We sell toys through supermarkets and online shops, and we want a first camera drone in next year's range.
It is a foldable four-rotor aircraft with its own hand controller, sold as one set.

1. Volume is 200,000 sets a year. We aim for a factory cost of 14 US dollars a set.
2. With battery and rotors fitted, the aircraft folds by hand into a case pocket of 145 x 110 x 55 mm. Its arms stay put both open and folded.
3. Flying mass is 95 g.
4. It flies for 9 minutes (0.15 h) on one charge of a single 3.7 V lithium cell, drawing about 13 W.
5. The user changes the battery without tools and cannot connect it with its poles swapped. It recharges in under 3 hours from a 5 V micro-USB lead.
6. The front camera gives a 720p picture and is aimed by hand, from level to at least 50° down.
7. It hovers in place indoors with the sticks released.
8. The controller measures at most 175 x 105 x 55 mm, sticks included. It shows the live picture on a built-in screen of at least 2.5 inches and records on a microSD card.
9. Control and picture reach 80 m in the open.
10. It is sold as a toy for ages 12 and up, to EN 71-1 and EN IEC 62115. The motors stop when a blade is caught, and one key on the controller stops everything.
11. A parent can replace a broken blade with a small screwdriver.
12. The end of an arm, or a foot, takes a 10 N push or pull by hand without damage.

---

**Large rotors in a small pocket**

The flying time and the case pocket pull against each other, so I start there. A 0.6 Ah cell holds 0.6 × 3.7 = 2.2 Wh, which is 10 minutes at 13 W. For a given lift, ideal hover power goes with one over the rotor diameter. Rotors of about 65 mm straight on the motor shafts would fold away easily. Against 113 mm rotors, though, they need 113 / 65 = 1.7 times the power, and the cell is empty in 6 minutes. I take 113 mm.

One-piece rotors of that size lose on length. Laid along the folded arms, they would make the package 199 mm long against 145. So each rotor has two blades on pins 7 mm from its axis. Spin throws them out, and they swing back along the arm for packing.

The arms carry their rotors 77 mm from the hinge. The two hinges on a side are only 67 mm apart, so on one level the folded arms would collide. That layout would allow 67 / 2 − 11.8 = 22 mm from hinge to rotor, and a blade circle of 56 mm radius would cut into the body. I put the front arms high, with motor axes 33.5 mm above the ground, and the rear arms low at 12.5 mm. Folded, the rear blades top out at 26 mm. The front covers start at 28.4 mm, with screw heads down to 27.2 mm. The price is a folding order: rear arms first, because the long front legs only pass when the rear arms are away.

**Turning them with small motors**

I estimate that a rotor needs 2.5 mN m to hover at 6,600 rpm and 4.2 mN m at full power. Brushless motors would last longer, but each needs a three-phase bridge of six transistors where a brushed motor needs one. The cost aim decides for brushed coreless motors, 8 x 16 mm. Such a motor gives 0.65 mN m lasting and 0.92 at most. A 9-tooth pinion on a 48-tooth gear is 5.33 to 1. With a tenth lost in the gears, the rotor gets 3.1 and 4.4 mN m. The margin at full power is thin, so the rotor's torque has to be measured before release. On a full cell the rotor reaches 8,450 rpm, so lift is (8,450 / 6,600)² = 1.6 times the weight.

A motor standing beside the rotor could use plain spur gears, but can and shaft are 21 mm tall and my flat pod is 11.5 mm deep. Two such layers add 19 mm to a 48 mm package. Even after using up the 7.4 mm under the rear pods, that is 60 mm against 55. So the motor lies along the arm and drives a crown gear.

The crown gear is acetal and the pinion PA6, both moulded. The 1.46 mm steel shaft runs in two stock bronze bushes, which are cheaper than ball bearings. Gear and hub run against the two ends of the upper bush with 0.08 mm of float, set by a gauge at assembly. The lower bush only guides.

**Hinges with wires in them**

A screw as pivot would be stiffer, but it fills the middle of the hinge. The motor leads would then cross outside, where they get pinched. Instead the arm's root is a tube with a 7.6 mm neck, just wide enough for the motor's plug at 7.2 mm across its corners. It turns on a hollow post of the lower shell and a D-shaped pin of the top shell, and the leads rise past the pin's flat. With 0.075 mm of play all round over a height of 9.3 mm, the arm can rock 2 × 0.075 / 9.3, or about 1°, each way. The gyro has to trim that out, which the hover test of point 7 must show.

A springy finger of the top shell presses on a cam on the tube and holds the arm against either stop. I estimate 35 mN m, against at most 4.4 mN m of reaction from the rotor.

One arm form, in two mirrored hands, serves front and rear: two moulds, each making 400,000 a year, where separate front and rear arms would need four. The rear arms fold 117° and the front ones 110.5°, so the rear fingers get wider noses and the arms stay the same.

At these numbers the shells, arms, covers, hubs and cases are injection moulded in ABS, with drafted ribs and walls of mostly 0.9 to 1.6 mm. The blades are PP, which bends before it breaks. The shells' seam steps down from the front hinges to the rear ones, so each hinge is closed simply by putting the top shell on. One screw size, 1.4 x 4 mm, does the whole aircraft.

**Battery, camera and wiring**

The cell rides in a welded cartridge that slides in from the tail, with the cell at the rear to balance the camera. Bevelled upper edges fit the bay's mouth one way up only. The latch tongue is 1.4 mm thick and bends 0.95 mm over 12.1 mm. Its strain is 1.5 × 1.4 × 0.95 / 12.1² = 1.4%, under the 2% or so at which ABS yields. It bends at every battery change, though, so the root's fatigue is still to be tested. The cartridge has its own USB socket and a 0.3 A charger, and it charges outside the aircraft.

The four motors at their limit draw 8.3 A with the electronics. The cell can give 20 × 0.6 = 12 A and the battery contacts are rated at 10 A. The motor plugs are rated at 2 A, so the flight board has a shunt for each motor. Firmware must hold the current there and stop the motors at a caught blade; it isn't part of this design yet.

The front camera sits in a housing on two trunnions, held by rubber rings. Its flat cable leaves at the back with a loop for the tilt. A second camera looks down through the belly and, with the barometer and inertial sensor, gives the data for holding position. The flight board and the controller's board have wire antennas.

Assembly runs upward from the lower shell: cameras and video board, nose lens, battery tray, flight board, arms, plugs, top shell, then six screws from below. Rotor hubs, blades and caps follow, and the battery slides in last. A blade comes off with one screw. A worn motor means opening the shells and one arm cover.

**The controller**

A 2.8 inch panel sits between the sticks. Making the whole case deep enough for the battery would thicken the grips, so only a hump in the middle of the back stands out, by 4 mm. The cell lies there under its own screwed cover. All thirteen face keys are one moulded strip on spring arms, which saves loose keys and their assembly.

**Check against the brief**

1. Cost: not costed; the parts list has to be priced before release. Brushed motors, bushes, shared arms, a single key strip and one aircraft screw size serve it.
2. Folded size: met, 130 x 96 x 48 mm. Arms held by their detents: to be tested.
3. Mass: missed. Shells and screws 33 g, arms 38, rotors 6, flight board 4, cameras and video 4 and cartridge 22 make about 107 g against 95. Before release, the walls of shells, arms and battery cartridge must get thinner to shed 107 − 95 = 12 g. Whether they can then still be moulded, still bear the 10 N of point 12 and still guard the cell when the cartridge is dropped, is open. The model still has the thicker walls.
4. Nine minutes at 13 W: to be tested. I estimate 3.6 A in hover, which is 13.3 W and uses 0.54 of the 0.6 Ah. If that is at 95 g, today's 107 g takes (107 / 95)^1.5 = 1.2 times the power and 0.65 Ah: missed until the mass of point 3 is shed.
5. Battery change and polarity: met, by the thumb latch and the 2.5 mm bevels. Charging: to be tested; 0.6 / 0.3 = 2 hours before the slow finish.
6. Camera: met, with a 720p module and about 57° of tilt.
7. Holding position: to be tested, since it rests on firmware.
8. Controller: size and screen met, 158 x 94 x 47 mm with a card in and a 2.8 inch picture. Live picture and recording: to be tested.
9. Reach: to be tested.
10. Toy standards, blade stop and stop key: to be tested.
11. Blade change: met, with one screw per rotor.
12. 10 N on an arm or foot: to be tested, on the thinner walls of point 3. With the present ones I expect the top shell's hinge pin to yield at about 13 N on the pod, and a front leg to bear about 15 N. Both have to be worked out again for the thinner walls, the pin with the push at the arm's very tip.

The other weak spots are brush wear in the motors and the stick domes. At full tilt a dome leaves a crescent of up to 1.5 mm open to dust. The domes' rims must reach about 1.5 mm lower, and the motors need a life test.

design.py (build123d, millimetres) builds the pieces and their assembly, and ends with product, the parts list, where each made piece names the folder of its shop programs. Its other words: bodies: what moves as one, the first standing still; joins: how the copies of a body hold; joints: a tree, each at 0 in the pose drawn; stops: copies that meet at the end of a range; couples: gears, screws, belts and cables; followers: pushed along until they touch; cables: drawn only; order: each copy with the way it comes from, and how far; show: about six seconds of the product at work; beside: lies by the product; limbs: a latch, tab or flap that bends as part of its piece; yearly: how many are made in a year; spec: the ratings, loads, sizes and flows of such a product; drives: what moves each axis; balances: it walks, flies, swims or balances. Part 1 of 3:

FILE: design.py
"""E88air folding camera quadcopter, with its hand controller. z is up, the nose points to -y."""
import math
from functools import cache

from build123d import *


SHELL, WALL = 1.1, 0.9  # the body's shells; arms, covers and the rest
DRAFT = 0.6  # ribs, bosses and bores
SIDES = (1, -1)

# Screws: one size for the whole aircraft, thread-forming
SCREW_D, SCREW_L, SCREW_HEAD_D, SCREW_HEAD_H = 1.4, 4, 2.7, 1.16
PILOT_D, PILOT_DEPTH, CLEAR_D, BOSS_D, WELL_D = 1.1, 4.2, 1.7, 3.1, 3.1

# Arm hinges. The front arms sit high and the rear arms low, so that they fold past each other.
FRONT_Z, REAR_Z = 33.5, 12.5  # height of the motor axes, and of the shells' seam there
FRONT_HINGE, REAR_HINGE = (23, -23.5), (24.5, 43.5)
FRONT_OPEN, REAR_OPEN = -24, 29.5  # heading of the open arms on the +x side
FRONT_FOLD, REAR_FOLD = 110.5, 117
HUB_R, HUB_TOP, HUB_BORE_R, HUB_NECK_R = 5.1, 5.1, 3.9, 3.8  # a tube that the motor's plug, 7.2 across its corners, passes through
HINGE_PIN_LOW, HINGE_PIN_FLAT, HINGE_COLLAR_R = 1.7, 2.4, 4.7  # the top shell's pin in the hub
HINGE_PLAY = 0.075  # all round
WINDOW_LOW, WINDOW_HIGH = -5.3, 5.4  # the shoulders' mouths, from the motor axis
LOBE_R, LOBE_H, DETENT_AT, DETENT_BITE = 5.75, 2.2, 207, 0.6  # detent cam on the hub
LOBE_FOOT, LOBE_TOP = 1, 8.3  # its ramps, in degrees from where the finger rests against them
FINGER_W, FINGER_T, FINGER_ROOT, FINGER_NOSE_R, FINGER_AT = 9, 1.7, 9, 0.9, LOBE_R + 0.2  # detent finger of the top shell
LEAD_D, LEAD_ENTRY, LEAD_EXIT = 0.8, -22, 150  # the motor's leads, and the headings on which they enter and leave a hub
FRONT_FORK, REAR_FORK = (17, -16, 39.5), (16.3, 36.1)  # these hold the leads while the shells are closed

# Arm, about the rotor axis: x outward, z = 0 on the motor axis
ARM_L, ARM_OFFSET = 77, 3.3  # hinge to rotor, along and across
RIM, ARM_TOP, ROOT_TOP = -4.2, 5.1, 4.0
ROOT_HALF, ARM_HALF, ARM_LEAN, BEAM_WALL = 5.6, 6.5, 2, 0.95
ROOT_X, STEP_X, STEP_SLANT = 7 - ARM_L, -58, 20
ROOT_WALL, ROOT_WALL_TO = 2, -65  # the walls are thicker where the shells stop the arm
POD_R, POD_TOP_R, POD_STEPS = 11.8, 10.8, ((4.6, 9.7), (5.5, 8.4), (6.4, 2.9))  # height, and radius at which each step ends
POD_WELL_Z = 4.8
LUG_AT, LUG_R, LUG_TOP = (-10.1, 7.9), 2.2, -1.2
LUG_FIN_TOP = 3.4
LUG_SCREWS, TIP_SCREW, BEAM_SCREW = [(LUG_AT[0], side * LUG_AT[1]) for side in SIDES], (10.1, 0), (-46, 0)
COVER_SCREWS = [*LUG_SCREWS, TIP_SCREW, BEAM_SCREW]
GUARD_BAND_R, GUARD_BAND_TOP, GUARD_SLOT = 12.6, -1.4, (4, 1.3, 0.9)
VENTS, VENT_Y, VENT_W = ((-13.9, 2.8), (-19.3, 4.2), (-25.3, 4.2)), 2.6, 1.7
CRADLES, MOTOR_TAPE = (-16.25, -22.3), (4, 3)
# Legs under the covers: middle, and half sizes along and across at the top and at the sole
FRONT_LEG, REAR_FEET = [((5.3, 0), (3, 4.2), (2.1, 2.3))], [((-3.5, side * 6), (2.4, 2), (1.9, 1.6)) for side in SIDES]
LEG_RIB_Y, LEG_RIB_H, LEG_CROSS_RIBS = 4.7, 2.8, (2.7, 7.9)

# Drive: 816 coreless motor along the arm, 9 to 48 teeth on a crown gear
MOTOR_D, MOTOR_L, MOTOR_SHAFT_D, MOTOR_SHAFT_L, MOTOR_X = 8, 16, 1, 5, -11.4
MODULE, PINION_TEETH, CROWN_TEETH, PRESSURE_ANGLE, SHIFT, BACKLASH = 0.3, 9, 48, 20, 0.35, 0.1
RATIO = CROWN_TEETH / PINION_TEETH
PINION_X, PINION_L, PINION_TIP_R, PINION_ROOT_R = -9.4, 3, 1.75, 1.08
CROWN_R_IN, CROWN_R_OUT, CROWN_TIP, CROWN_ROOT, CROWN_BACK = 7.1, 8.1, 1.2, 1.9, 2.8
CROWN_HUB_D, CROWN_LOW, CROWN_HIGH = 3.6, -1.0, 2.9
BUSH_BORE, BUSH_D, BUSH_L, BUSH_FLANGE_D, BUSH_FLANGE_H = 1.5, 3.2, 2, 4.2, 0.4  # stock sintered bush 1.5 x 3.2 x 2
SHAFT_PLAY = 0.04  # in the bushes
SHAFT_D, SHAFT_LOW, SHAFT_HIGH, COLLAR_D, COLLAR_H = BUSH_BORE - SHAFT_PLAY, -4.6, 8.3, 2.6, 0.6
SHAFT_END_D, SHAFT_STEP = 1.3, 5.15  # the hub's end is thinner, so that its knurl passes gear and bush untouched
BUSH_SEAT_R, END_PLAY = BUSH_D / 2 - 0.02, 0.1
# Gear and hub run against the two ends of the upper bush; the hub is pressed on to a gauge that leaves this float. The lower bush only guides.
ROTOR_FLOAT = 0.08
UPPER_BUSH_Z, LOWER_BUSH_Z = CROWN_HIGH + ROTOR_FLOAT / 2, CROWN_LOW - COLLAR_H - 0.3  # the faces of their flanges

# Rotor
PIN_R, HUB_W = 7, 7.4
STEM_D, STEM_Z, PLATE_Z, EYE_Z, EYE_T, CAP_Z, CAP_T, CAP_RELIEF = 4.2, CROWN_HIGH + BUSH_L + ROTOR_FLOAT, 8.9, 10.1, 2, 12.2, 1.0, 0.5
POST_D, PIN_D, PIN_TIP_D, EYE_R = 4.4, 3, 2, 3.3
BLADE_L, BLADE_SWING = 49.5, 110
# from the pin: station, leading edge, trailing edge, pitch angle, thickness, camber
BLADE = [(3.6, 4.2, -4.4, 0, 1.4, 0), (7, 5.6, -6.4, 9, 1.3, 0.2), (11, 6.3, -7.8, 18, 1.15, 0.55), (15, 6.4, -8.1, 20, 1.1, 0.65),
         (32, 5.4, -6, 14.5, 1.0, 0.55), (BLADE_L, 4.3, -3.9, 11, 0.9, 0.35)]
BLADE_SPANS = BLADE[:4], BLADE[3:]  # the root flares out, the rest tapers
BLADE_EDGE, BLADE_RIM_FROM, BLADE_RIM_H = 0.6, 5.3, 0.6

# Body. Outlines are the +x half of the seam, tail to nose: x, y, height of the seam.
TAIL_Y, NOSE_Y, BELLY_Z = 59, -64, REAR_Z + WINDOW_LOW - SHELL
TOP_LEAN, LOW_LEAN = 2.5, 4
WAIST_REAR, WAIST_FRONT = (20.5, 24.5, REAR_Z), (21, -1.5, FRONT_Z)
FRONT_SHOULDER = [(30.4, -10.3, FRONT_Z), (27.8, -50.3, FRONT_Z), (17, -61.8, FRONT_Z), (0, NOSE_Y, FRONT_Z)]
REAR_SHOULDER = [(0, TAIL_Y, REAR_Z), (17, TAIL_Y, REAR_Z), (28.7, 49.2, REAR_Z), (30.9, 33.6, REAR_Z)]
HAUNCH_OUTLINE = [*REAR_SHOULDER, (18.2, 22.5, REAR_Z), (0, 22.5, REAR_Z)]
UPPER_HULL = [(0, TAIL_Y - 0.3, REAR_Z), (14.8, TAIL_Y - 0.3, REAR_Z), (19.6, 44, REAR_Z), WAIST_REAR, WAIST_FRONT, *FRONT_SHOULDER]
LOWER_HULL = [*REAR_SHOULDER, WAIST_REAR, WAIST_FRONT, (19.5, -45, FRONT_Z), (16, -61, FRONT_Z), (0, -61, FRONT_Z)]
SEAM_SLOPE = (-0.8, 23.8)  # the seam falls from the front arms' level to the rear arms' between these y
# y, half width of the top band, crown, slope of the side facets
ROOF = [(-70, 16.5, 42.8, 24), (-48, 16.7, 46.2, 24), (-26, 16.7, 47.4, 24), (-4, 16.5, 47.5, 26), (18, 15.9, 46.9, 34), (40, 14.8, 45.2, 42), (62, 12.8, 41.7, 45)]
ROOF_SAG, EDGE_R = 0.5, 0.7
HAUNCH = ((18, 27.5), (32, 21.9))  # the roof of the rear shoulders
CHIN = ((-61, 20.5), (-44, BELLY_Z))
KEEL, KEEL_Z = (23, 23, -31), 3.8  # width, length and place of the video pod under the belly
BUTTON_Y, BUTTON_R, BUTTON_GAP, BUTTON_NECK, BUTTON_ROOT_Y = 0.3, 5.0, 0.6, 3.8, 7
LIGHT_Y, LIGHT_L, LIGHT_W, LIGHT_BASE_Z, STAKE_X, STAKE_D, STAKE_HEAD = 22, 23.4, 4.4, 43.5, 5.2, 1.6, (3.2, 0.8)
EYE_AT, EYE_HEADING = (23.2, -55.2), -43.2  # the little eyes on the nose's corners
LENS_W, LENS_H, LENS_FLANGE_Y = 14, 4, -62.1  # nose lens
SHELL_SCREWS = [(22, -41, 38), (12, -16, 41.5), (16.7, 53.2, 22)]  # x, y, where the bosses meet

# Inside
BATTERY_W, BATTERY_FRONT, BATTERY_END, BATTERY_LOW, BATTERY_SEAM, BATTERY_HIGH, BAY_PLAY = 27.6, -6, TAIL_Y + 3, 7.8, 14, 21, 0.2
BATTERY_KEY, BATTERY_NOSE = 2.5, (1.2, 2)  # the lid's bevels fit the bay's mouth one way up only; the nose's taper leads it in
BATTERY_WALL, WELD_STEP, WELD_BEAD = 1.0, (0.5, 0.6), (0.4, 0.3)  # the cartridge's wall; width and height of its step joint and energy director
LATCH_W, LATCH_T, LATCH_ROOT_Y, LATCH_Y, LATCH_TOP, LATCH_BARB, LATCH_BEND = 18, 1.4, 45, 57.1, 23.8, 0.95, 5.2
THUMB_NOTCH, FINGER_NOTCH, GRIP_W, GRIP_RIBS = (12.6, 31), (15, 50), 12, (54.4, 56.4, 58.4)  # width and top; width and front; the ribs in both
CELL, CELL_Y, TAPE_T = (25, 32, 9), 42.5, 0.3  # with its protection board; it lies in the tail, to balance the camera
BOARD_T = 0.8
CHARGER, CHARGER_Y, CHARGER_Z, CHARGER_PEGS = (25, 18, BOARD_T), 4.2, 11.2, [(-10, -6.5), (10, -6.5)]
USB_Y, CHARGE_LAMP, BOARD_CORNER = 7.6, (-9.6, 3), 1.5
CELL_PADS = [(-2.5, -1, 1.3), (2.5, -1, 1.3), (5.6, -1, 0.7)]  # plus, minus and thermistor: place and hole
CONTACT_X, CONTACT_Y, CONTACT_Z, CONTACT_T, CONTACT_W, CONTACT_TAB, CONTACT_TIP_Y = 2.5, -8.5, 14.6, 0.6, 2.6, 1.6, -1
DECK_Z = BATTERY_HIGH + BAY_PLAY
TRAY_SCREWS, TRAY_PEGS = [(16.4, 28), (-16.4, 3)], [(-16.4, 28), (16.4, 3)]  # beside the flight board's posts
GUIDES, RAIL_X, TRAY_T, TRAY_EAR_T, TRAY_END, HORN_END = ((7, 17), (31, TAIL_Y - 1)), 9.5, 1.0, 1.2, 38, 56.6
BOARD, BOARD_Y, BOARD_Z = (31, 53, BOARD_T), 15, 27
BOARD_TOP = BOARD_Z + BOARD_T
BOARD_SCREWS, BOARD_PEGS = [(12.5, 3), (-12.5, 28)], [(-12.5, 3), (12.5, 28)]
SWITCH_Y, SWITCH_H, SWITCH_TRAVEL, SWITCH_PLAY = -2, 9.5, 0.25, 0.3  # under the free end of the button's tongue
# Sockets: place and turn. Pin 1 of each is its plus, and lies outboard on the motors' sockets.
MOTOR_PORTS = [(side * 11.4, y, 90 + side * 90) for y in (-7.5, 37.5) for side in SIDES]
VIDEO_PORT, LAMP_PORT, ANTENNA_AT = (-12.3, 12, 90), (12.3, 10, -90), (-0.4, 39.8)
VIDEO_LEADS = {"VSW": "red", "GND": "black", "TX": "yellow", "RX": "white"}  # from pin 1
VIDEO, VIDEO_Y, VIDEO_Z, VIDEO_SCREWS = (21, 23, BOARD_T), KEEL[2], 13.6, [(8, -39.5), (-8, -22.5)]
SENSOR_W, SENSOR_H, SENSOR_LENS_D, SENSOR_LENS_H = 8, 4.4, 5, 3.6  # both camera modules
CAMERA_AT, CAMERA_TILT, CAMERA_HALF, CAMERA_R, CAMERA_FRONT = (0, -54, 19.3), 60, 7.5, 6.5, 7
TRUNNION_D, TRUNNION_END, SPOUT, CHEEK_X, CHEEK_BACK_Y = 4, 9.8, (9.5, 3.3, 4.2), 8.3, -46.8
DECK_FRONT_Z = FRONT_Z + WINDOW_LOW  # top of the floor of the front shoulders
CLAMP_SCREW, CLAMP_T, CAMERA_WALL = (10.8, -50), 1.2, 1.0


def tan(degrees):
    return math.tan(math.radians(degrees))


def polar(r, degrees):
    return r * math.cos(math.radians(degrees)), r * math.sin(math.radians(degrees))


def both(x, y):
    return [(x, y), (-x, y)]


def mitres(points):
    """For each corner of a closed outline, the step that moves both its sides inward by 1."""
    ring = [Vector(p[0], p[1]) for p in points]
    turn = math.copysign(1, sum(a.cross(b).Z for a, b in zip(ring, ring[1:] + ring[:1])))
    normals = [Vector(0, 0, turn).cross(b - a).normalized() for a, b in zip(ring, ring[1:] + ring[:1])]
    return [(m + n) / (1 + m.dot(n)) for m, n in zip(normals[-1:] + normals, normals)]


def prism(points, z0, z1, draft=DRAFT, inset=0.0, true_at=None):
    """A drafted prism that narrows from z0 to z1. The outline is true at z0, or at true_at."""
    true_at, way = z0 if true_at is None else true_at, math.copysign(1, z1 - z0)
    rings = [[Vector(*p, z) + m * (inset + tan(draft) * way * (z - true_at)) for p, m in zip(points, mitres(points))] for z in (z0, z1)]
    return Solid.make_loft([Wire.make_polygon(ring) for ring in rings], ruled=True)


def rectangle(x0, x1, y0, y1):
    return [(x0, y0), (x1, y0), (x1, y1), (x0, y1)]


def rib(x0, x1, y0, y1, root, tip, draft=DRAFT):
    """A drafted rib, or the steel of a slot, with its sizes at the tip."""
    return prism(rectangle(x0, x1, y0, y1), root, tip, draft, true_at=tip)


def post(at, d, root, tip, draft=DRAFT):
    """A drafted post, or the pin of a hole, with its diameter at the tip."""
    plane = Plane((at[0], at[1], root), x_dir=(1, 0, 0), z_dir=(0, 0, tip - root))
    if not draft:
        return Solid.make_cylinder(d / 2, abs(tip - root), plane)
    return Solid.make_cone(d / 2 + tan(draft) * abs(tip - root), d / 2, abs(tip - root), plane)


def turned(profile):
    """An outline of (r, z) revolved about z."""
    return Solid.revolve(Face(Wire.make_polygon([(r, 0, z) for r, z in profile])), 360, Axis.Z)


def across(profile, half=60):
    """An outline of (y, z) drawn out along x."""
    return Solid.extrude(Face(Wire.make_polygon([(-half, y, z) for y, z in profile])), (2 * half, 0, 0))


def along(profile, y0=-80, y1=80):
    """An outline of (x, z) drawn out along y."""
    return Solid.extrude(Face(Wire.make_polygon([(x, y0, z) for x, z in profile])), (0, y1 - y0, 0))


def pair(*shapes):
    """Features of the +x side, and their mirror images."""
    return [s for shape in shapes for s in (shape, shape.mirror(Plane.YZ))]


# ---------------------------------------------------------------- arms

HINGE = (-ARM_L, ARM_OFFSET)  # in the arm's own frame
# The outline of the arm at its rim, from the hub round the pod's end and back
ARM_OUTLINE = [(HINGE[0] - 0.5, HINGE[1] - HUB_R + 0.3), (ROOT_X, -ROOT_HALF), (-6, -ARM_HALF), (-6, ARM_HALF), (ROOT_X + 2, ROOT_HALF),
               (HINGE[0] + 1.5, HINGE[1] + HUB_R - 0.7)]


def beam(inset=0.0, below=0.0):
    """The arm between hub and pod, with the slanted step in its back; with an inset, the room inside it."""
    with BuildPart() as part:
        add(prism(ARM_OUTLINE, RIM - below, ARM_TOP - inset, ARM_LEAN, inset, true_at=RIM))
        if not inset:
            chamfer(part.edges().group_by(Axis.Z)[-1].sort_by(SortBy.LENGTH)[-2:], 0.5)
        ramp = [(-30, ROOT_TOP - inset), (inset / 2 - 0.6, ROOT_TOP - inset), (inset / 2 + 1.8, 2 * ARM_TOP - ROOT_TOP - inset), (-30, 2 * ARM_TOP - ROOT_TOP - inset)]
        add(Pos(STEP_X, 0) * Rot(0, 0, -STEP_SLANT) * along(ramp, -20, 20), mode=Mode.SUBTRACT)
    return part.part


def pod_room(inset=WALL, below=1.0):
    (low, _), (_, r), _ = POD_STEPS
    foot = POD_R - inset - 0.05
    return turned([(0, RIM - below), (foot, RIM - below), (foot, RIM), (POD_TOP_R - inset, low - inset), (r + 0.2, low - inset),
                   (r - 0.9, POD_STEPS[2][0] - inset - 0.1), (0, POD_STEPS[2][0] - inset - 0.1)])


def vents(z0, z1):
    with BuildPart() as part:
        with BuildSketch(Plane.XY.offset(z0)):
            for x, length in VENTS:
                with Locations((x, VENT_Y), (x, -VENT_Y)):
                    SlotOverall(length, VENT_W)
        extrude(amount=z1 - z0)
    return part.part


def motor_bed(open_to):
    """The motor's can, and the way by which it is laid in from above (1) or below (-1)."""
    with BuildPart() as part:
        with BuildSketch(Plane.YZ.offset(MOTOR_X)):
            r = MOTOR_D / 2 - 0.04  # the cradles grip the can
            Circle(r)
            Polygon(*[(open_to * y, open_to * z) for y, z in ((-r, 0), (r, 0), (r + 0.15, 6), (-r - 0.15, 6))], align=None)
        extrude(amount=-MOTOR_L)
    return part.part


def guard_band(z0, z1, draft):
    """The low band on the pod's tip, which has the socket for a propeller guard."""
    with BuildPart() as part:
        add(post((0, 0), 2 * GUARD_BAND_R - 2 * tan(draft) * abs(z1 - z0), z0, z1, draft))
        add(prism([(2, 0), polar(16, -34), polar(16, 34)], z0, z1, draft), mode=Mode.INTERSECT)
    return part.part


def guard_socket():
    return rib(GUARD_BAND_R - GUARD_SLOT[2], GUARD_BAND_R + 0.6, -GUARD_SLOT[0] / 2, GUARD_SLOT[0] / 2, RIM - 1, RIM + GUARD_SLOT[1], 3)


def lead_notch():
    """Open at the rim: the motor's plug is passed up through the hub, and its leads are laid in here."""
    return Pos(*HINGE) * Rot(0, 0, LEAD_ENTRY) * rib(0, HUB_R + 3.2, -1.1, 1.1, RIM - 1, 0.8)


@cache
def make_arm_a():
    """Arm of the clockwise rotors: an open channel from a hollow hinge hub to the gear pod."""
    (z1, r1), (z2, r2), (z3, r3) = POD_STEPS
    bush_seat = UPPER_BUSH_Z + BUSH_FLANGE_H
    with BuildPart() as arm:
        add(beam())
        with BuildSketch(Plane.XZ):  # pod, with its stepped crown
            with BuildLine():
                Polyline((0, RIM), (POD_R, RIM), (POD_TOP_R, z1 - 0.3), (POD_TOP_R - 0.3, z1), (r1, z1), (r1 - 0.15, z2 - 0.25), (r1 - 0.4, z2), (r2, z2),
                         (r2 - 0.15, z3 - 0.25), (r2 - 0.4, z3), (0, z3), close=True)
            make_face()
        revolve(axis=Axis.Z)
        add(guard_band(RIM, GUARD_BAND_TOP, 3))
        for lug in LUG_SCREWS:  # screw lugs beside the pod, each with a fin up its wall
            top, r = RIM + PILOT_DEPTH + 0.7, math.hypot(*lug)
            add([post(lug, 2 * LUG_R - 0.2, RIM, LUG_TOP, 2), post(lug, BOSS_D + 0.4, LUG_TOP - 0.5, top, 2)])
            fin = along([(POD_TOP_R - 0.3, top - 0.2), (r, top - 0.2), (r, top), (POD_TOP_R - 0.3, LUG_FIN_TOP)], -WALL / 2, WALL / 2)
            add(Rot(0, 0, math.degrees(math.atan2(lug[1], lug[0]))) * fin)
        root = prism(ARM_OUTLINE, RIM - 1, ARM_TOP, ARM_LEAN, ROOT_WALL, true_at=RIM) + rib(ROOT_WALL_TO, 0, -10, 10, RIM - 2, ARM_TOP, 2)
        add([beam(BEAM_WALL, 1) & root, pod_room()], mode=Mode.SUBTRACT)
        add(post(TIP_SCREW, BOSS_D, z1, RIM, 0.5) & pod_room(WALL / 2))
        # hinge hub, and the cam lobe that the detent finger rides over; the lobe's top slopes, to lead the finger on
        add(post(HINGE, 2 * HUB_R - 0.2, RIM, HUB_TOP))
        first, last = DETENT_AT - FRONT_FOLD, DETENT_AT
        with BuildSketch(Plane((*HINGE, RIM))) as lobe:
            with BuildLine():
                ThreePointArc(polar(LOBE_R, first + LOBE_TOP), polar(LOBE_R, (first + last) / 2), polar(LOBE_R, last - LOBE_TOP))
                Polyline(polar(LOBE_R, last - LOBE_TOP), polar(HUB_R - 0.3, last - LOBE_FOOT), (0, 0), polar(HUB_R - 0.3, first + LOBE_FOOT),
                         polar(LOBE_R, first + LOBE_TOP))
            make_face()
        slope = Pos(*HINGE) * turned([(0, RIM), (LOBE_R + LOBE_H / 2, RIM), (LOBE_R - 1, RIM + LOBE_H + 2), (0, RIM + LOBE_H + 2)])
        add(extrude(lobe.sketch, LOBE_H + 2, mode=Mode.PRIVATE) & slope)
        add(Pos(*HINGE) * turned([(0, RIM - 1), (HUB_BORE_R + 0.2, RIM - 1), (HUB_BORE_R + 0.2, RIM), (HUB_BORE_R, RIM + 0.2),
                                  (HUB_NECK_R, HUB_TOP - 0.3), (HUB_NECK_R + 0.3, HUB_TOP), (0, HUB_TOP)]), mode=Mode.SUBTRACT)
        add(lead_notch(), mode=Mode.SUBTRACT)
        # motor room: two cradles, a bulkhead in front and a stop behind
        under = ARM_TOP - WALL / 2
        ribs = [rib(x - WALL / 2, x + WALL / 2, -5.6, 5.6, under, RIM + 1.6) for x in CRADLES]
        add([r - motor_bed(-1) for r in ribs])
        add(rib(MOTOR_X + 0.1, MOTOR_X + 1.1, -5.7, 5.7, under, RIM + 1.6) - rib(MOTOR_X - 1, MOTOR_X + 2, -1.5, 1.5, RIM, 1.5, 2))
        add(rib(MOTOR_X - MOTOR_L - 1.1, MOTOR_X - MOTOR_L - 0.1, -5.5, 5.5, under, 1.6))
        add(post(BEAM_SCREW, BOSS_D, under, RIM))
        # seat of the upper bush, under the well in which the rotor's stem turns
        add(post((0, 0), 2 * r3 + 1.4, z3 - WALL / 2, bush_seat))
        add(turned([(0, bush_seat - 1), (BUSH_D / 2 + 0.25, bush_seat - 1), (BUSH_D / 2 + 0.25, bush_seat), (BUSH_SEAT_R, bush_seat + 0.3),
                    (BUSH_SEAT_R, POD_WELL_Z), (r3 - 0.3, POD_WELL_Z), (r3, z3), (r3, z3 + 1), (0, z3 + 1)]), mode=Mode.SUBTRACT)
        add([post(at, PILOT_D, RIM - 1, RIM + PILOT_DEPTH, 0) for at in COVER_SCREWS], mode=Mode.SUBTRACT)
        add([vents(ARM_TOP - WALL - 0.3, ARM_TOP + 1), guard_socket()], mode=Mode.SUBTRACT)
    return arm.part


def make_arm_b():
    """Arm of the anticlockwise rotors."""
    with BuildPart() as arm:
        add(mirror(make_arm_a(), Plane.XZ, mode=Mode.PRIVATE))
    return arm.part


COVER_Z = RIM - WALL


def legs(front, inset=0.0):
    """A cover's tapered legs; with an inset, their hollows."""
    solids = []
    for at, top, sole in FRONT_LEG if front else REAR_FEET:
        with BuildPart() as leg:
            for z, (a, b) in ((RIM if inset else COVER_Z, top), (inset - (FRONT_Z if front else REAR_Z), sole)):
                with BuildSketch(Plane((*at, z))):
                    Ellipse(a - inset, b - inset)
            loft(ruled=True)
        solids.append(leg.part)
    return solids


def arm_cover(front):
    """Closes the arm from below, clamps the motor and carries the lower bush."""
    bush_seat = LOWER_BUSH_Z - BUSH_FLANGE_H
    with BuildPart() as cover:
        with BuildSketch(Plane.XY.offset(COVER_Z)):
            Polygon((ROOT_X + 2, -ROOT_HALF), (-6, -ARM_HALF), (-6, ARM_HALF), (ROOT_X + 2, ROOT_HALF), align=None)
            Circle(POD_R)
            with Locations(*LUG_SCREWS):
                Circle(LUG_R)
        extrude(amount=WALL)
        add(guard_band(RIM, COVER_Z, 0.5))
        add(legs(front))
        fillet(cover.edges().group_by(Axis.Z)[0], 0.6)
        # a pilot ring centres the cover in the pod, open toward the motor and the tip's screw
        r = POD_R - WALL - 0.1
        ring = turned([(r - 1.2, RIM), (r, RIM), (r - 0.13, RIM + 1), (r - 0.35, RIM + 1.3), (r - 1.15, RIM + 1.3)])
        add(ring - rib(-12, 12, -3.4, 3.4, RIM + 2, RIM - 1) - rib(-12, -6.5, -10, 10, RIM + 2, RIM - 1))
        add([rib(x - WALL / 2, x + WALL / 2, -3.2, 3.2, RIM, RIM + 1.3) - motor_bed(1) for x in CRADLES])
        add(post((0, 0), BUSH_D + 2 * WALL + 0.2, RIM, bush_seat))
        if front:  # a frame of ribs carries a knock on the leg to the pod's three screws
            add([rib(-8.8, 8.4, side * LEG_RIB_Y - WALL / 2, side * LEG_RIB_Y + WALL / 2, RIM, RIM + LEG_RIB_H) for side in SIDES])
            add([rib(x - WALL / 2, x + WALL / 2, -LEG_RIB_Y, LEG_RIB_Y, RIM, bush_seat) for x in LEG_CROSS_RIBS])
        add(turned([(0, COVER_Z - 1), (1.1, COVER_Z - 1), (1.1, RIM + 0.2), (BUSH_SEAT_R, RIM + 0.2), (BUSH_SEAT_R, bush_seat - 0.3),
                    (BUSH_D / 2 + 0.25, bush_seat), (0, bush_seat)]), mode=Mode.SUBTRACT)
        add([*legs(front, WALL), vents(COVER_Z - 1, RIM + 0.01)], mode=Mode.SUBTRACT)
        add([post(at, CLEAR_D, COVER_Z - 1, RIM + 0.01, 0) for at in COVER_SCREWS], mode=Mode.SUBTRACT)
    return cover.part


def make_front_cover():
    return arm_cover(True)


def make_rear_cover():
    return arm_cover(False)


# ---------------------------------------------------------------- drive

def make_motor_can():
    with BuildPart() as can:
        Cylinder(MOTOR_D / 2, MOTOR_L, align=(Align.CENTER, Align.CENTER, Align.MAX))
        fillet(can.edges().group_by(Axis.Z)[-1], 0.4)
        add(post((0, 0), 2.5, 0, 0.5, 0))  # nose of the front bearing
        add(post((0, 0), MOTOR_D - 1, -MOTOR_L, 0.4 - MOTOR_L, 0), mode=Mode.SUBTRACT)  # the brush cap lies inside the rim
        add(post((0, 0), MOTOR_SHAFT_D + 0.06, 0.5, 2 - MOTOR_L, 0), mode=Mode.SUBTRACT)
    return can.part


def make_motor_shaft():
    with BuildPart() as shaft:
        add(post((0, 0), MOTOR_SHAFT_D, 3 - MOTOR_L, MOTOR_SHAFT_L, 0))
        chamfer(shaft.edges().group_by(Axis.Z)[-1], 0.1)
    return shaft.part


def make_motor_tape():
    """Squeezed by a third between the cover and the can, which it keeps from turning."""
    with BuildPart() as tape:
        Box(*MOTOR_TAPE, TAPE_T, align=(Align.CENTER, Align.CENTER, Align.MIN))
    return tape.part


def pinion_half_tooth(r):
    """Half the angle that a pinion tooth takes at radius r, and the pressure angle there, in radians."""
    alpha, pitch_r = math.radians(PRESSURE_ANGLE), MODULE * PINION_TEETH / 2
    here = math.acos(min(pitch_r * math.cos(alpha) / r, 1))
    return (math.pi / 2 + 2 * SHIFT * math.tan(alpha)) / PINION_TEETH + math.tan(alpha) - alpha - math.tan(here) + here, here


def make_pinion():
    base_r = MODULE * PINION_TEETH / 2 * math.cos(math.radians(PRESSURE_ANGLE))
    radii = [base_r + (PINION_TIP_R - base_r) * k / 4 for k in range(5)]
    flank = [polar(r, math.degrees(pinion_half_tooth(r)[0])) for r in radii]
    root = polar(PINION_ROOT_R - 0.1, math.degrees(pinion_half_tooth(base_r)[0]))
    with BuildSketch() as tooth:
        with BuildLine():
            Spline(*flank)
            Polyline((root[0], 0), root, flank[0])
            Line(flank[-1], (flank[-1][0], 0))
            mirror(about=Plane.XZ)
        make_face()
    with BuildPart() as pinion:
        with BuildSketch():
            Circle(PINION_ROOT_R)
            with PolarLocations(0, PINION_TEETH):
                add(tooth.sketch)
            Circle(MOTOR_SHAFT_D / 2 - 0.025, mode=Mode.SUBTRACT)  # pressed on the motor's shaft
        extrude(amount=PINION_L)
    return pinion.part


def crown_tooth(r):
    """A crown tooth's section at radius r: the rack that rolls on the pinion there."""
    rolling = r / RATIO
    half, alpha = pinion_half_tooth(rolling)
    width = lambda z: math.pi * r / CROWN_TEETH - max(half * rolling + BACKLASH / 2 - (z - rolling) * math.tan(alpha), 0.04)
    return Wire.make_polygon([(r, side * width(z), z) for side, z in ((1, CROWN_TIP), (1, CROWN_ROOT + 0.02), (-1, CROWN_ROOT + 0.02), (-1, CROWN_TIP))])


def make_crown_gear():
    bore = SHAFT_D / 2 - 0.01  # pressed on the shaft's knurl
    with BuildPart() as gear:
        with BuildSketch(Plane.XZ):
            with BuildLine():
                Polyline((bore + 0.2, CROWN_LOW), (CROWN_HUB_D / 2 - 0.1, CROWN_LOW), (CROWN_HUB_D / 2, CROWN_ROOT), (CROWN_R_OUT + 0.1, CROWN_ROOT),
                         (CROWN_R_OUT + 0.1, CROWN_BACK),
                         (CROWN_HUB_D / 2, CROWN_BACK), (CROWN_HUB_D / 2 - 0.1, CROWN_HIGH), (bore, CROWN_HIGH), (bore, CROWN_LOW + 0.3), close=True)
            make_face()
        revolve(axis=Axis.Z)
        tooth = Solid.make_loft([crown_tooth(CROWN_R_IN), crown_tooth(CROWN_R_OUT)], ruled=True)
        with PolarLocations(0, CROWN_TEETH, 180 / CROWN_TEETH):
            add(tooth)
    return gear.part


SHAFT_PROFILE = [(0, SHAFT_LOW), (SHAFT_D / 2 - 0.15, SHAFT_LOW), (SHAFT_D / 2, SHAFT_LOW + 0.3), (SHAFT_D / 2, CROWN_LOW - COLLAR_H),
                 (COLLAR_D / 2, CROWN_LOW - COLLAR_H), (COLLAR_D / 2, CROWN_LOW),
                 (SHAFT_D / 2, CROWN_LOW), (SHAFT_D / 2, SHAFT_STEP), (SHAFT_END_D / 2, SHAFT_STEP + 0.3),
                 (SHAFT_END_D / 2, SHAFT_HIGH - 0.3), (SHAFT_END_D / 2 - 0.15, SHAFT_HIGH), (0, SHAFT_HIGH)]


def make_rotor_shaft():
    """Knurled under the gear and the hub. Its collar lifts the gear against the upper bush."""
    with BuildPart() as shaft:
        with BuildSketch(Plane.XZ):
            Polygon(*SHAFT_PROFILE, align=None)
        revolve(axis=Axis.Z)
    return shaft.part


def make_bush():
    with BuildPart() as bush:
        add([post((0, 0), BUSH_FLANGE_D, 0, BUSH_FLANGE_H, 0), post((0, 0), BUSH_D, 0, BUSH_L, 0)])
        chamfer(bush.edges().group_by(Axis.Z)[-1], 0.15)
        Hole(BUSH_BORE / 2)
    return bush.part


# ---------------------------------------------------------------- rotors

PINS = both(PIN_R, 0)
HUB_SEAT_Z = CAP_Z + CAP_T  # the centre screw's head bears here


def make_rotor_hub():
    with BuildPart() as hub:
        with BuildSketch(Plane.XY.offset(PLATE_Z)):
            SlotCenterToCenter(2 * PIN_R, HUB_W)
        extrude(amount=EYE_Z - END_PLAY - PLATE_Z)
        add([post((0, 0), STEM_D, PLATE_Z, STEM_Z, 1), post((0, 0), POST_D, PLATE_Z, CAP_Z, 1)])
        add([post(at, PIN_D, PLATE_Z, CAP_Z, 0) for at in PINS])
        add([post(at, PIN_TIP_D - 0.2, CAP_Z, CAP_Z + CAP_T, 5) for at in PINS])
        bore, floor = SHAFT_END_D / 2 - 0.01, SHAFT_HIGH + 0.4  # pressed on the shaft's knurl; the centre screw goes in from above
        add(turned([(0, STEM_Z), (bore + 0.35, STEM_Z), (bore, SHAFT_STEP + 0.55), (bore, floor), (PILOT_D / 2, floor), (PILOT_D / 2, CAP_Z), (0, CAP_Z)]),
            mode=Mode.SUBTRACT)
    return hub.part


def make_hub_cap():
    with BuildPart() as cap:
        with BuildSketch(Plane.XY.offset(CAP_Z)):
            SlotCenterToCenter(2 * PIN_R, HUB_W)
        extrude(amount=CAP_T + CAP_RELIEF)
        fillet(cap.edges().group_by(Axis.Z)[-1], 0.3)
        with BuildSketch(Plane.XY.offset(CAP_Z + CAP_T)):  # sunk panel, which leaves a rim, three rings and a spine
            SlotCenterToCenter(2 * PIN_R, HUB_W - 1.9)
            Circle(2.5, mode=Mode.SUBTRACT)
            with Locations(*PINS):
                Circle(2, mode=Mode.SUBTRACT)
                Rectangle(0.95, HUB_W, mode=Mode.SUBTRACT)
            Rectangle(2 * PIN_R + HUB_W, 0.95, mode=Mode.SUBTRACT)
        extrude(amount=CAP_RELIEF, mode=Mode.SUBTRACT)
        with Locations((0, 0, CAP_Z + CAP_T + CAP_RELIEF)):
            CounterBoreHole(CLEAR_D / 2, WELL_D / 2, CAP_Z + CAP_T + CAP_RELIEF - HUB_SEAT_Z)
        with Locations(*[(x, y, CAP_Z + CAP_T + CAP_RELIEF) for x, y in PINS]):
            Hole(PIN_TIP_D / 2 + 0.05)
    return cap.part


def chord(row, lift):
    """Leading edge, middle and trailing edge of a blade's section: its camber line (0), back (1) or face (-1)."""
    x, lead, trail, pitch, thick, camber = row
    middle = (lead + trail) / 2
    return [Vector(x, y, y * tan(pitch) + rise - camber / 2)
            for y, rise in ((lead, lift * BLADE_EDGE / 2), (middle, camber + lift * thick / 2), (trail, lift * BLADE_EDGE / 2))]


def blade_section(row):
    back, face = chord(row, 1), chord(row, -1)
    return Wire([Edge.make_three_point_arc(*back), Edge.make_line(back[2], face[2]), Edge.make_three_point_arc(*face[::-1]), Edge.make_line(face[0], back[0])])


@cache
def make_blade_b():
    """Blade of the anticlockwise rotors, about its pin: a twisted, cambered aerofoil on a flat eye."""
    with BuildPart() as blade:
        add([Solid.make_loft([blade_section(row) for row in span]) for span in BLADE_SPANS])
        with BuildSketch(Plane.XY.offset(-4)):  # rounded corners at the tip
            Polygon((0, -12), (BLADE_L - 12, -12), (BLADE_L - 2, -4.6), (BLADE_L - 0.1, -3.5), (BLADE_L - 0.1, 3.9), (BLADE_L - 2, 5), (BLADE_L - 12, 12),
                    (0, 12), align=None)
            fillet(vertices().group_by(Axis.X)[-1], 1.2)
        extrude(amount=8, mode=Mode.INTERSECT)
        with BuildSketch(Plane.XY.offset(-EYE_T / 2)):  # the eye runs out into the blade as a rounded tongue
            Circle(EYE_R)
            Polygon((0, -EYE_R), (BLADE_RIM_FROM, -3.5), (10.4, -1.3), (10.4, 1.3), (BLADE_RIM_FROM, 3.5), (0, EYE_R), align=None)
            fillet(vertices().group_by(Axis.X)[-1], 1.7)
        extrude(amount=EYE_T + BLADE_RIM_H)
        with BuildSketch(Plane.XY.offset(EYE_T / 2)):  # its raised rim stays clear of the hub's cap at full swing
            with Locations((BLADE_RIM_FROM, 0)):
                Rectangle(BLADE_RIM_FROM + EYE_R, 7, align=(Align.MAX, Align.CENTER))
        extrude(amount=BLADE_RIM_H, mode=Mode.SUBTRACT)
        with BuildSketch(Plane.XY.offset(EYE_T / 2 - 0.3)):
            Polygon((3.9, -2.8), (9.3, -0.55), (9.3, 0.55), (3.9, 2.8), align=None)
            fillet(vertices(), 0.7)
        extrude(amount=BLADE_RIM_H + 0.3, mode=Mode.SUBTRACT)
        Hole(PIN_D / 2 + 0.1)
    return blade.part


def make_blade_a():
    """Blade of the clockwise rotors."""
    with BuildPart() as blade:
        add(mirror(make_blade_b(), Plane.XZ, mode=Mode.PRIVATE))
    return blade.part


# ---------------------------------------------------------------- shells

# The hinges of the +x side: the frame of the open arm about its hub, its hand, and how far it folds
HINGES = [(Pos(*FRONT_HINGE, FRONT_Z) * Rot(0, 0, FRONT_OPEN), 1, FRONT_FOLD), (Pos(*REAR_HINGE, REAR_Z) * Rot(0, 0, REAR_OPEN), -1, REAR_FOLD)]


def walls(half, lean, z0, z1, inset):
    """Walls through a seam outline that lean inward from z0 to z1. An end whose middle stands out is an arc."""
    points = half + [(-x, y, z) for x, y, z in half[::-1] if x]
    way, rings = math.copysign(1, z1 - z0), []
    for z in (z0, z1):
        ring = [Vector(x, y, z) + m * (inset + tan(lean) * way * (z - seam)) for (x, y, seam), m in zip(points, mitres(points))]
        edges = []
        for k, point in enumerate(ring):
            before, after = ring[k - 1], ring[(k + 1) % len(ring)]
            if points[k][0] == 0:
                edges.append(Edge.make_line(before, after) if points[k][1] == points[k - 1][1] else Edge.make_three_point_arc(before, point, after))
            elif points[(k + 1) % len(ring)][0]:
                edges.append(Edge.make_line(point, after))
        rings.append(Wire(edges))
    return Solid.make_loft(rings, ruled=True)


@cache
def roof(inset=0.0):
    """All that lies under the crowned top band and its two side facets."""
    sections = []
    for y, band, crown, slope in ROOF:
        x, z = band - inset * tan(slope / 2), crown - ROOF_SAG - inset * 1.02
        eave = z - (34 - x) * tan(slope)
        skirt = Wire.make_polygon([(x, y, z), (34, y, eave), (34, y, 0), (-34, y, 0), (-34, y, eave), (-x, y, z)], close=False)
        sections.append(Wire([Edge.make_three_point_arc((-x, y, z), (0, y, z + ROOF_SAG), (x, y, z)), *skirt.edges()]))
    return Solid.make_loft(sections)


def under_seam():
    front, rear = SEAM_SLOPE
    return across([(-150, -50), (-150, FRONT_Z), (front, FRONT_Z), (rear, REAR_Z), (150, REAR_Z), (150, -50)], 150)


@cache
def upper_body(inset=0.0):
    """The top shell's outer form, drawn on past the seam; with an inset, the room inside it."""
    (x0, z0), (x1, z1) = HAUNCH
    drop = inset * 1.08
    with BuildPart() as haunch:  # the rear shoulders
        add(walls(HAUNCH_OUTLINE, TOP_LEAN, 5, 30, inset))
        add(along([(x1, 0), (x1, z1 - drop), (x0, z0 - drop), (-x0, z0 - drop), (-x1, z1 - drop), (-x1, 0)]), mode=Mode.INTERSECT)
        if not inset:
            fillet([e for e in haunch.edges() if e.bounding_box().min.Z > REAR_Z and abs(e.center().X) > x0 + 1], EDGE_R)
    with BuildPart() as body:
        add(walls(UPPER_HULL, TOP_LEAN, 5, 50, inset))
        add(roof(inset), mode=Mode.INTERSECT)
        facet = Plane((17.2, -47, 45.6 - drop), z_dir=(0.55, -0.3, 1))  # the facets on the nose's corners
        add(pair(Solid.make_box(60, 60, 8, Plane(facet.from_local_coords((-30, -30, 0)), x_dir=facet.x_dir, z_dir=facet.z_dir)) & rib(17.2, 40, -70, -40, 30,
            50, 0)), mode=Mode.SUBTRACT)
        if not inset:
            sides = [f for f in body.faces() if abs(f.normal_at().Z) < 0.1]
            fillet([e for f in sides for e in f.edges() if e.bounding_box().min.Z > FRONT_Z], EDGE_R)
        add(haunch.part)
    return body.part


def camera_recess(inset=0.0):
    """The bay between the cheeks under the nose."""
    return prism(rectangle(-CHEEK_X, CHEEK_X, -70, CHEEK_BACK_Y), 0, DECK_FRONT_Z - SHELL + inset, 2, -inset, true_at=CAMERA_AT[2])


@cache
def lower_body(inset=0.0):
    """The lower shell's outer form, drawn on past the seam; with an inset, the room inside it."""
    (y0, z0), (y1, z1) = CHIN
    width, length, y = KEEL
    lift = inset * math.dist(*CHIN) / (y1 - y0)
    with BuildPart() as body:
        add(walls(LOWER_HULL, LOW_LEAN, 45, BELLY_Z + inset, inset))
        add(across([(2 * y0 - y1, 2 * z0 - z1 + lift), (2 * y1 - y0, 2 * z1 - z0 + lift), (2 * y0 - y1, -10)]), mode=Mode.SUBTRACT)
        add(camera_recess(inset), mode=Mode.SUBTRACT)
        inboard = (WAIST_FRONT[0] - 4.7, WAIST_FRONT[1] + 4.4, FRONT_Z)
        add(walls([(0, *inboard[1:]), inboard, *FRONT_SHOULDER], LOW_LEAN, 45, DECK_FRONT_Z - SHELL + inset, inset))
        add(prism(rectangle(-width / 2, width / 2, y - length / 2, y + length / 2), BELLY_Z + 2, KEEL_Z + inset, 15, inset, true_at=KEEL_Z))
    return body.part


def mouths(top):
    """What the arms' roots sweep out of a shell's walls: one edge stops the open arm, the other the folded one."""
    cutters = []
    for place, hand, fold in HINGES:
        outer = [Vector(x - HINGE[0], y - HINGE[1] - 0.03) for x, y in (ARM_OUTLINE[0], ARM_OUTLINE[1], (-50, -ROOT_HALF - 0.28))]
        inner = [Vector(x - HINGE[0], y - HINGE[1] + 0.03).rotate(Axis.Z, fold) for x, y in ((-50, ROOT_HALF + 0.26), (ROOT_X + 2, ROOT_HALF))]
        fan = [(p.X, hand * p.Y) for p in (*outer, Vector(*polar(34, fold / 2)), *inner, Vector(*polar(3, 100 + fold / 2)))]
        cutters += pair(place * (prism(fan, -1, WINDOW_HIGH, 3, true_at=RIM + 4) if top else prism(fan, 1, WINDOW_LOW, 3, true_at=RIM)))
    return cutters


def on_eye(shape):
    return pair(Pos(*EYE_AT, FRONT_Z) * Rot(0, 0, EYE_HEADING) * shape)


def bay_mouth(top):
    """Above, bevelled for the battery's key, raised for its latch and notched for the thumb; below, notched for the finger."""
    bay, latch, thumb = BATTERY_W / 2 + BAY_PLAY, LATCH_W / 2 + 0.3, THUMB_NOTCH[0] / 2
    if not top:
        return [rib(-bay, bay, TAIL_Y - 3.5, TAIL_Y + 2, REAR_Z + 1, BATTERY_LOW - END_PLAY, 3),
                rib(-FINGER_NOTCH[0] / 2, FINGER_NOTCH[0] / 2, FINGER_NOTCH[1], TAIL_Y + 1.9, BATTERY_LOW + 1, BELLY_Z, 3)]
    half = [(bay + 0.4, REAR_Z - 1), (bay, BATTERY_HIGH - BATTERY_KEY), (bay - BATTERY_KEY - BAY_PLAY, DECK_Z), (latch + 0.15, DECK_Z), (latch, LATCH_TOP + BAY_PLAY),
            (thumb + 0.4, LATCH_TOP + BAY_PLAY), (thumb + 0.1, THUMB_NOTCH[1] - 1.5), (thumb - 1.4, THUMB_NOTCH[1])]
    return [along(half + [(-x, z) for x, z in half[::-1]]) & rib(-20, 20, TAIL_Y - 3.5, TAIL_Y + 2, REAR_Z - 2, THUMB_NOTCH[1] + 1, 3)]


def notches(top):
    """A shell's share of the openings that lie on the seam: battery bay, nose lens and eyes."""
    way = 1 if top else -1
    return [*bay_mouth(top),
            rib(-LENS_W / 2 - 0.1, LENS_W / 2 + 0.1, NOSE_Y - 2, LENS_FLANGE_Y + 0.3, FRONT_Z - way, FRONT_Z + way * (LENS_H / 2 + 0.1), 3),
            *on_eye(rib(-1.8, 2, -1.4, 1.4, -way, way * 0.9, 3))]


def eye_frames(way):
    return on_eye(prism([(-0.5, -4.5), (0.9, -3.2), (0.9, 3.2), (-0.5, 4.5)], 0, way * 2.2, 5))


def button_gap(z0, z1):
    """The slit that frees the power button as a tongue of the top shell."""
    with BuildPart() as part:
        with BuildSketch(Plane.XY.offset(z0)):
            with Locations((0, BUTTON_Y)):
                Circle(BUTTON_R)
                Rectangle(BUTTON_NECK + 2 * BUTTON_GAP, BUTTON_ROOT_Y - BUTTON_Y, align=(Align.CENTER, Align.MIN))
                Circle(BUTTON_R - BUTTON_GAP, mode=Mode.SUBTRACT)
                Rectangle(BUTTON_NECK, 10, align=(Align.CENTER, Align.MIN), mode=Mode.SUBTRACT)
        extrude(amount=z1 - z0)
    return part.part


def finger_heading(fold):
    """All arms have one lobe; where an arm folds further than the lobe is long, the finger's nose is wider by the difference."""
    return DETENT_AT + (fold - FRONT_FOLD) / 2


def detent_finger(fold):
    """About the hinge, on +x: a stiff root under the roof, and a springy blade whose nose presses the arm against either stop."""
    x, y = polar(LOBE_R - DETENT_BITE + FINGER_NOSE_R, finger_heading(fold) - DETENT_AT)
    with BuildPart() as finger:
        add(rib(FINGER_AT, FINGER_AT + FINGER_T, -FINGER_W / 2, FINGER_W / 2, FINGER_ROOT, RIM + 0.2, 0.5))
        for z, grow in ((RIM + 0.2, 0), (FINGER_ROOT, (FINGER_ROOT - RIM) * tan(0.5))):
            with BuildSketch(Plane((x, 0, z))):
                SlotOverall(2 * (FINGER_NOSE_R + grow + y), 2 * (FINGER_NOSE_R + grow), rotation=90)
        loft(ruled=True)
        add(rib(FINGER_AT - 0.1, FINGER_AT + FINGER_T + 0.1, -FINGER_W / 2 - 0.2, FINGER_W / 2 + 0.2, 36, FINGER_ROOT, 0.5))
        add(rib(HINGE_COLLAR_R - 0.8, FINGER_AT, -FINGER_NOSE_R - y - 0.15, FINGER_NOSE_R + y + 0.15, 36, FINGER_ROOT, 0.5))  # ties it to the hinge's pin
    return finger.part


def hinge_pin():
    """About the hinge: a closed tube that enters the hub from above, under a collar. The leads rise past its flat, on +x."""
    r, low, collar, top = HUB_NECK_R - HINGE_PLAY, HINGE_PIN_LOW, HUB_TOP + END_PLAY, 17
    with BuildPart() as pin:
        add(turned([(0, low), (r - 0.5, low), (r - 0.03, low + 0.7), (r, collar), (HINGE_COLLAR_R, collar), (HINGE_COLLAR_R + 0.12, top), (0, top)]))
        add(along([(HINGE_PIN_FLAT - 0.5, low), (9, low), (9, top), (HINGE_PIN_FLAT + 0.15, top), (HINGE_PIN_FLAT, low + 0.7)], -9, 9), mode=Mode.SUBTRACT)
        add(post((0, 0), 2 * (r - SHELL - 0.1), low, top, 0.5) & prism(rectangle(-9, HINGE_PIN_FLAT - SHELL, -9, 9), low, top, 0.5), mode=Mode.SUBTRACT)
    return pin.part


STAKES = both(STAKE_X, LIGHT_Y)

def make_top_shell(staked=True):
    with BuildPart() as inside:  # all that hangs from the roof
        for place, hand, fold in HINGES:
            pin, finger = (place * Rot(0, 0, hand * heading) for heading in (LEAD_EXIT, finger_heading(fold)))
            relief = finger * rib(HUB_NECK_R + 0.25, 9, -9, 9, 0, FINGER_ROOT)  # keeps the collar clear of the finger's nose
            add(pair(pin * hinge_pin() - relief, finger * detent_finger(fold)))
        add([post(at, BOSS_D, 50, z) for x, y, z in SHELL_SCREWS for at in both(x, y)])
        add(post((0, SWITCH_Y), 2, 50, BOARD_TOP + SWITCH_H + SWITCH_PLAY))  # the button's plunger
        add([post(at, STAKE_D, 50, LIGHT_BASE_Z) for at in STAKES])
        add(upper_body(SHELL / 2), mode=Mode.INTERSECT)
    with BuildPart() as shell:
        add(upper_body())
        add(eye_frames(1))
        add([upper_body(SHELL), under_seam()], mode=Mode.SUBTRACT)
        add([*mouths(True), *notches(True)], mode=Mode.SUBTRACT)
        add(inside.part)
        add([post(at, PILOT_D, z - 1, z + PILOT_DEPTH, 0) for x, y, z in SHELL_SCREWS for at in both(x, y)], mode=Mode.SUBTRACT)
        head_d, head_h = STAKE_HEAD if staked else (STAKE_D - 0.1, STAKE_HEAD[1] * (STAKE_HEAD[0] / STAKE_D) ** 2)
        add([post(at, head_d, LIGHT_BASE_Z, LIGHT_BASE_Z - head_h, 1) for at in STAKES])  # heat-staked over the light window
        with BuildSketch(Plane.XY.offset(LIGHT_BASE_Z)):
            with Locations((0, LIGHT_Y)):
                SlotOverall(LIGHT_L + 0.1, LIGHT_W + 0.1, rotation=90)
        extrude(amount=6, mode=Mode.SUBTRACT)
        add(button_gap(LIGHT_BASE_Z, 50), mode=Mode.SUBTRACT)
        with BuildSketch(Plane.XY.offset(ROOF[3][2] - 0.25)):  # the button's sunk ring and bar
            with Locations((0, BUTTON_Y)):
                Circle(3.3)
                Circle(2.5, mode=Mode.SUBTRACT)
                with Locations((0, -2.9)):
                    Rectangle(2.4, 2, mode=Mode.SUBTRACT)
                with Locations((0, -0.9)):
                    SlotOverall(4.6, 0.8, rotation=90)
        extrude(amount=1, mode=Mode.SUBTRACT)
    return shell.part


def screw_wells():
    return [post(at, WELL_D, 0, z - SHELL, 0.5) for x, y, z in SHELL_SCREWS for at in both(x, y)]


def camera_hatch():
    """The camera is let down through the shoulders' floor, its trunnions into slots in the cheeks, its spout into a notch."""
    _, y, z = CAMERA_AT
    with BuildPart() as part:
        with BuildSketch(Plane.YZ):
            r = TRUNNION_D / 2 + HINGE_PLAY
            with Locations((y, z)):
                Circle(r)
                Polygon((-r, 0), (r, 0), (r + 0.15, 10), (-r - 0.15, 10), align=None)
        extrude(amount=TRUNNION_END + 0.4, both=True)
        add(rib(-CHEEK_X + 0.14, CHEEK_X - 0.14, y - CAMERA_FRONT - 0.3, CHEEK_BACK_Y - 0.14, DECK_FRONT_Z + 1, DECK_FRONT_Z - SHELL - 0.5, 0))
        add(rib(-SPOUT[2] - 0.3, SPOUT[2] + 0.3, CHEEK_BACK_Y - 1, CHEEK_BACK_Y + 2, DECK_FRONT_Z + 1, z - SPOUT[1] / 2, 2))
    return part.part


DOWN_CAMERA_Z = KEEL_Z + SENSOR_LENS_H - 0.2


def make_lower_shell():
    floor, keel_floor, bay = BELLY_Z + SHELL, KEEL_Z + SHELL, BATTERY_W / 2 + BAY_PLAY
    with BuildPart() as inside:  # all that stands on the floor
        for place, _, _ in HINGES:  # the hubs turn on these posts
            r, seat = HUB_BORE_R - HINGE_PLAY, HUB_R - 0.2
            stub = turned([(0, WINDOW_LOW - 0.3), (seat, WINDOW_LOW - 0.3), (seat, RIM - END_PLAY), (r, RIM - END_PLAY), (r - 0.02, RIM + 1.9),
                           (r - 0.3, RIM + 2.2), (0, RIM + 2.2)])
            add(pair(Pos(place.position) * (stub - rib(-9, -r - 0.35, -9, 9, WINDOW_LOW - 1, 0, 0))))
        x, y, z = FRONT_FORK  # a fin on each middle tower, with a slot that pinches a front motor's leads
        slot = [(LEAD_D - 0.05, z), (LEAD_D - 0.05, z + 1.7), (LEAD_D + 0.5, z + 2.7)]
        add(pair(rib(x - 2.8, x + 2.2, y - WALL / 2, y + WALL / 2, 0, z + 2.5, 0.5) - along([(x + w, h) for w, h in slot] + [(x - w, h) for w, h in slot[::-1]])))
        for x, y, z in SHELL_SCREWS:  # screw towers, each with a cup that centres the top shell's boss
            add([post(at, WELL_D + 2 * SHELL, 0, z + 0.6, 0.5) - post(at, BOSS_D + 0.15, z + 1, z, 8) for at in both(x, y)])
        for x, y in TRAY_SCREWS + TRAY_PEGS:
            add([post((x, y), BOSS_D, 0, DECK_Z), rib(x, math.copysign(21 if y < BOARD_Y else 19.5, x), y - SHELL / 2, y + SHELL / 2, 0,
                                                      DECK_Z - 0.3 if y < BOARD_Y else REAR_Z)])
        add([post(at, 1.5, DECK_Z, DECK_Z + 1.2, 4) for at in TRAY_PEGS])
        # the battery's rails, its guides, and the two stops that take the hand's push
        add(pair(rib(RAIL_X, RAIL_X + SHELL, BATTERY_FRONT - 1, TAIL_Y - 1, BELLY_Z, BATTERY_LOW - END_PLAY),
                 *[rib(bay, bay + SHELL, *span, BELLY_Z, 10.5) for span in GUIDES],
                 rib(RAIL_X - 0.2, RAIL_X + SHELL + 0.2, BATTERY_FRONT - 6, BATTERY_FRONT, BELLY_Z, BATTERY_LOW + 3)))
        add([post(at, BOSS_D, 0, VIDEO_Z) for at in VIDEO_SCREWS])
        add([post((-x, y), 1.8, 0, VIDEO_Z) for x, y in VIDEO_SCREWS])
        half = SENSOR_W / 2 + 0.1  # four stepped ribs seat the downward camera
        seat = [rib(SENSOR_LENS_D / 2 + 0.5, half + 0.5, -0.7, 0.7, KEEL_Z, DOWN_CAMERA_Z), rib(half + 0.05, half + 1.35, -1.5, 1.5, KEEL_Z, DOWN_CAMERA_Z + 2.6)]
        add([Pos(0, VIDEO_Y) * Rot(0, 0, a) * s for a in range(0, 360, 90) for s in seat])
        add([post(at, BOSS_D, 0, DECK_FRONT_Z) for at in both(*CLAMP_SCREW)])
        add(lower_body(SHELL / 2), mode=Mode.INTERSECT)
    with BuildPart() as shell:
        add(lower_body())
        add(eye_frames(-1))
        add([rib(x - SHELL / 2, x + SHELL / 2, -11, 42, BELLY_Z + 0.2, BELLY_Z - 0.8, 5) for x in (-7.5, -2.5, 2.5, 7.5)])  # cooling ribs
        add(lower_body(SHELL), mode=Mode.SUBTRACT)
        add(under_seam(), mode=Mode.INTERSECT)
        add([*mouths(False), *notches(False), camera_hatch()], mode=Mode.SUBTRACT)
        add(inside.part)
        add(screw_wells(), mode=Mode.SUBTRACT)
        add([post(at, CLEAR_D, z - 2, z + 1, 0) for x, y, z in SHELL_SCREWS for at in both(x, y)], mode=Mode.SUBTRACT)
        add([h for place, _, _ in HINGES for h in pair(place * post((0, 0), 2 * (HUB_BORE_R - 1.35), WINDOW_LOW - 1.5, RIM + 1, 1))], mode=Mode.SUBTRACT)
        for places, z in ((TRAY_SCREWS, DECK_Z), (VIDEO_SCREWS, VIDEO_Z), (both(*CLAMP_SCREW), DECK_FRONT_Z)):
            add([post(at, PILOT_D, z + 1, z - PILOT_DEPTH, 0) for at in places], mode=Mode.SUBTRACT)
        add(post((0, VIDEO_Y), SENSOR_LENS_D + 0.3, 0, keel_floor + 2, 0), mode=Mode.SUBTRACT)
        with BuildSketch(Plane.XY.offset(BELLY_Z - 0.1)):  # vents between the ribs, outside the rails and beside the video pod
            for places, grid in (([(0, 15.5)], (3, 5)), (both(12.3, 15.5), (1, 5)), (both(15, VIDEO_Y), (1, 2))):
                with Locations(*places):
                    with GridLocations(5, 10, *grid):
                        SlotOverall(8, 2.4, rotation=90)
        extrude(amount=floor - BELLY_Z + 0.2, mode=Mode.SUBTRACT)
        with BuildSketch(Plane.XY.offset(KEEL_Z - 0.1)):  # vents of the video pod
            with Locations((0, VIDEO_Y)):
                with GridLocations(16, 3.4, 2, 3):
                    SlotOverall(3.6, 1.4)
        extrude(amount=SHELL + 0.2, mode=Mode.SUBTRACT)
    return shell.part


def make_light_window():
    with BuildPart() as flange:
        with BuildSketch(Plane.XY.offset(LIGHT_BASE_Z)):
            with Locations((0, LIGHT_Y)):
                SlotOverall(LIGHT_L + 1.6, LIGHT_W + 2, rotation=90)
                SlotCenterToCenter(2 * STAKE_X, 4)
        extrude(amount=4, taper=1)
        add(roof(SHELL), mode=Mode.INTERSECT)
    with BuildPart() as window:
        with BuildSketch(Plane.XY.offset(LIGHT_BASE_Z)):
            with Locations((0, LIGHT_Y)):
                SlotOverall(LIGHT_L, LIGHT_W, rotation=90)
        extrude(amount=5, taper=1)
        add(roof(), mode=Mode.INTERSECT)
        add(flange.part)
        add([post(at, STAKE_D + 0.15, LIGHT_BASE_Z - 1, 50, 0) for at in STAKES], mode=Mode.SUBTRACT)
        with BuildSketch(Plane.XY.offset(LIGHT_BASE_Z)):  # cored from below
            with Locations((0, LIGHT_Y)):
                SlotOverall(LIGHT_L - 2.4, LIGHT_W - 2.4, rotation=90)
        extrude(amount=1.4, taper=1, mode=Mode.SUBTRACT)
    return window.part


LENS_FLANGE_T = 1.1
LAMP_SEAT = 5  # from the lens's flange to the lamp's rim


def make_nose_lens():
    """Trapped between the shells; the white lamp is glued into its back. z points out of the nose."""
    with BuildPart() as lens:
        with BuildSketch():
            Rectangle(LENS_W + 3, LENS_H + 1.6)
        extrude(amount=-LENS_FLANGE_T)
        add(prism(rectangle(-LENS_W / 2, LENS_W / 2, -LENS_H / 2, LENS_H / 2), 0, LENS_FLANGE_Y - NOSE_Y - 0.3, 2))
        add(post((0, 0), 5, -1, -LAMP_SEAT + 1, 1))
        add(post((0, 0), 3.05, -LAMP_SEAT, 0.3, 0.5), mode=Mode.SUBTRACT)
    return lens.part


def make_lamp():
    with BuildPart() as lamp:
        add([post((0, 0), 3.8, 0, 1, 0), post((0, 0), 3, 1, 5.15, 0)])
        fillet(lamp.edges().group_by(Axis.Z)[-1], 1.45)
        add([rib(x - 0.25, x + 0.25, -0.25, 0.25, 0, -4, 0) for x in (-1.27, 1.27)])
    return lamp.part
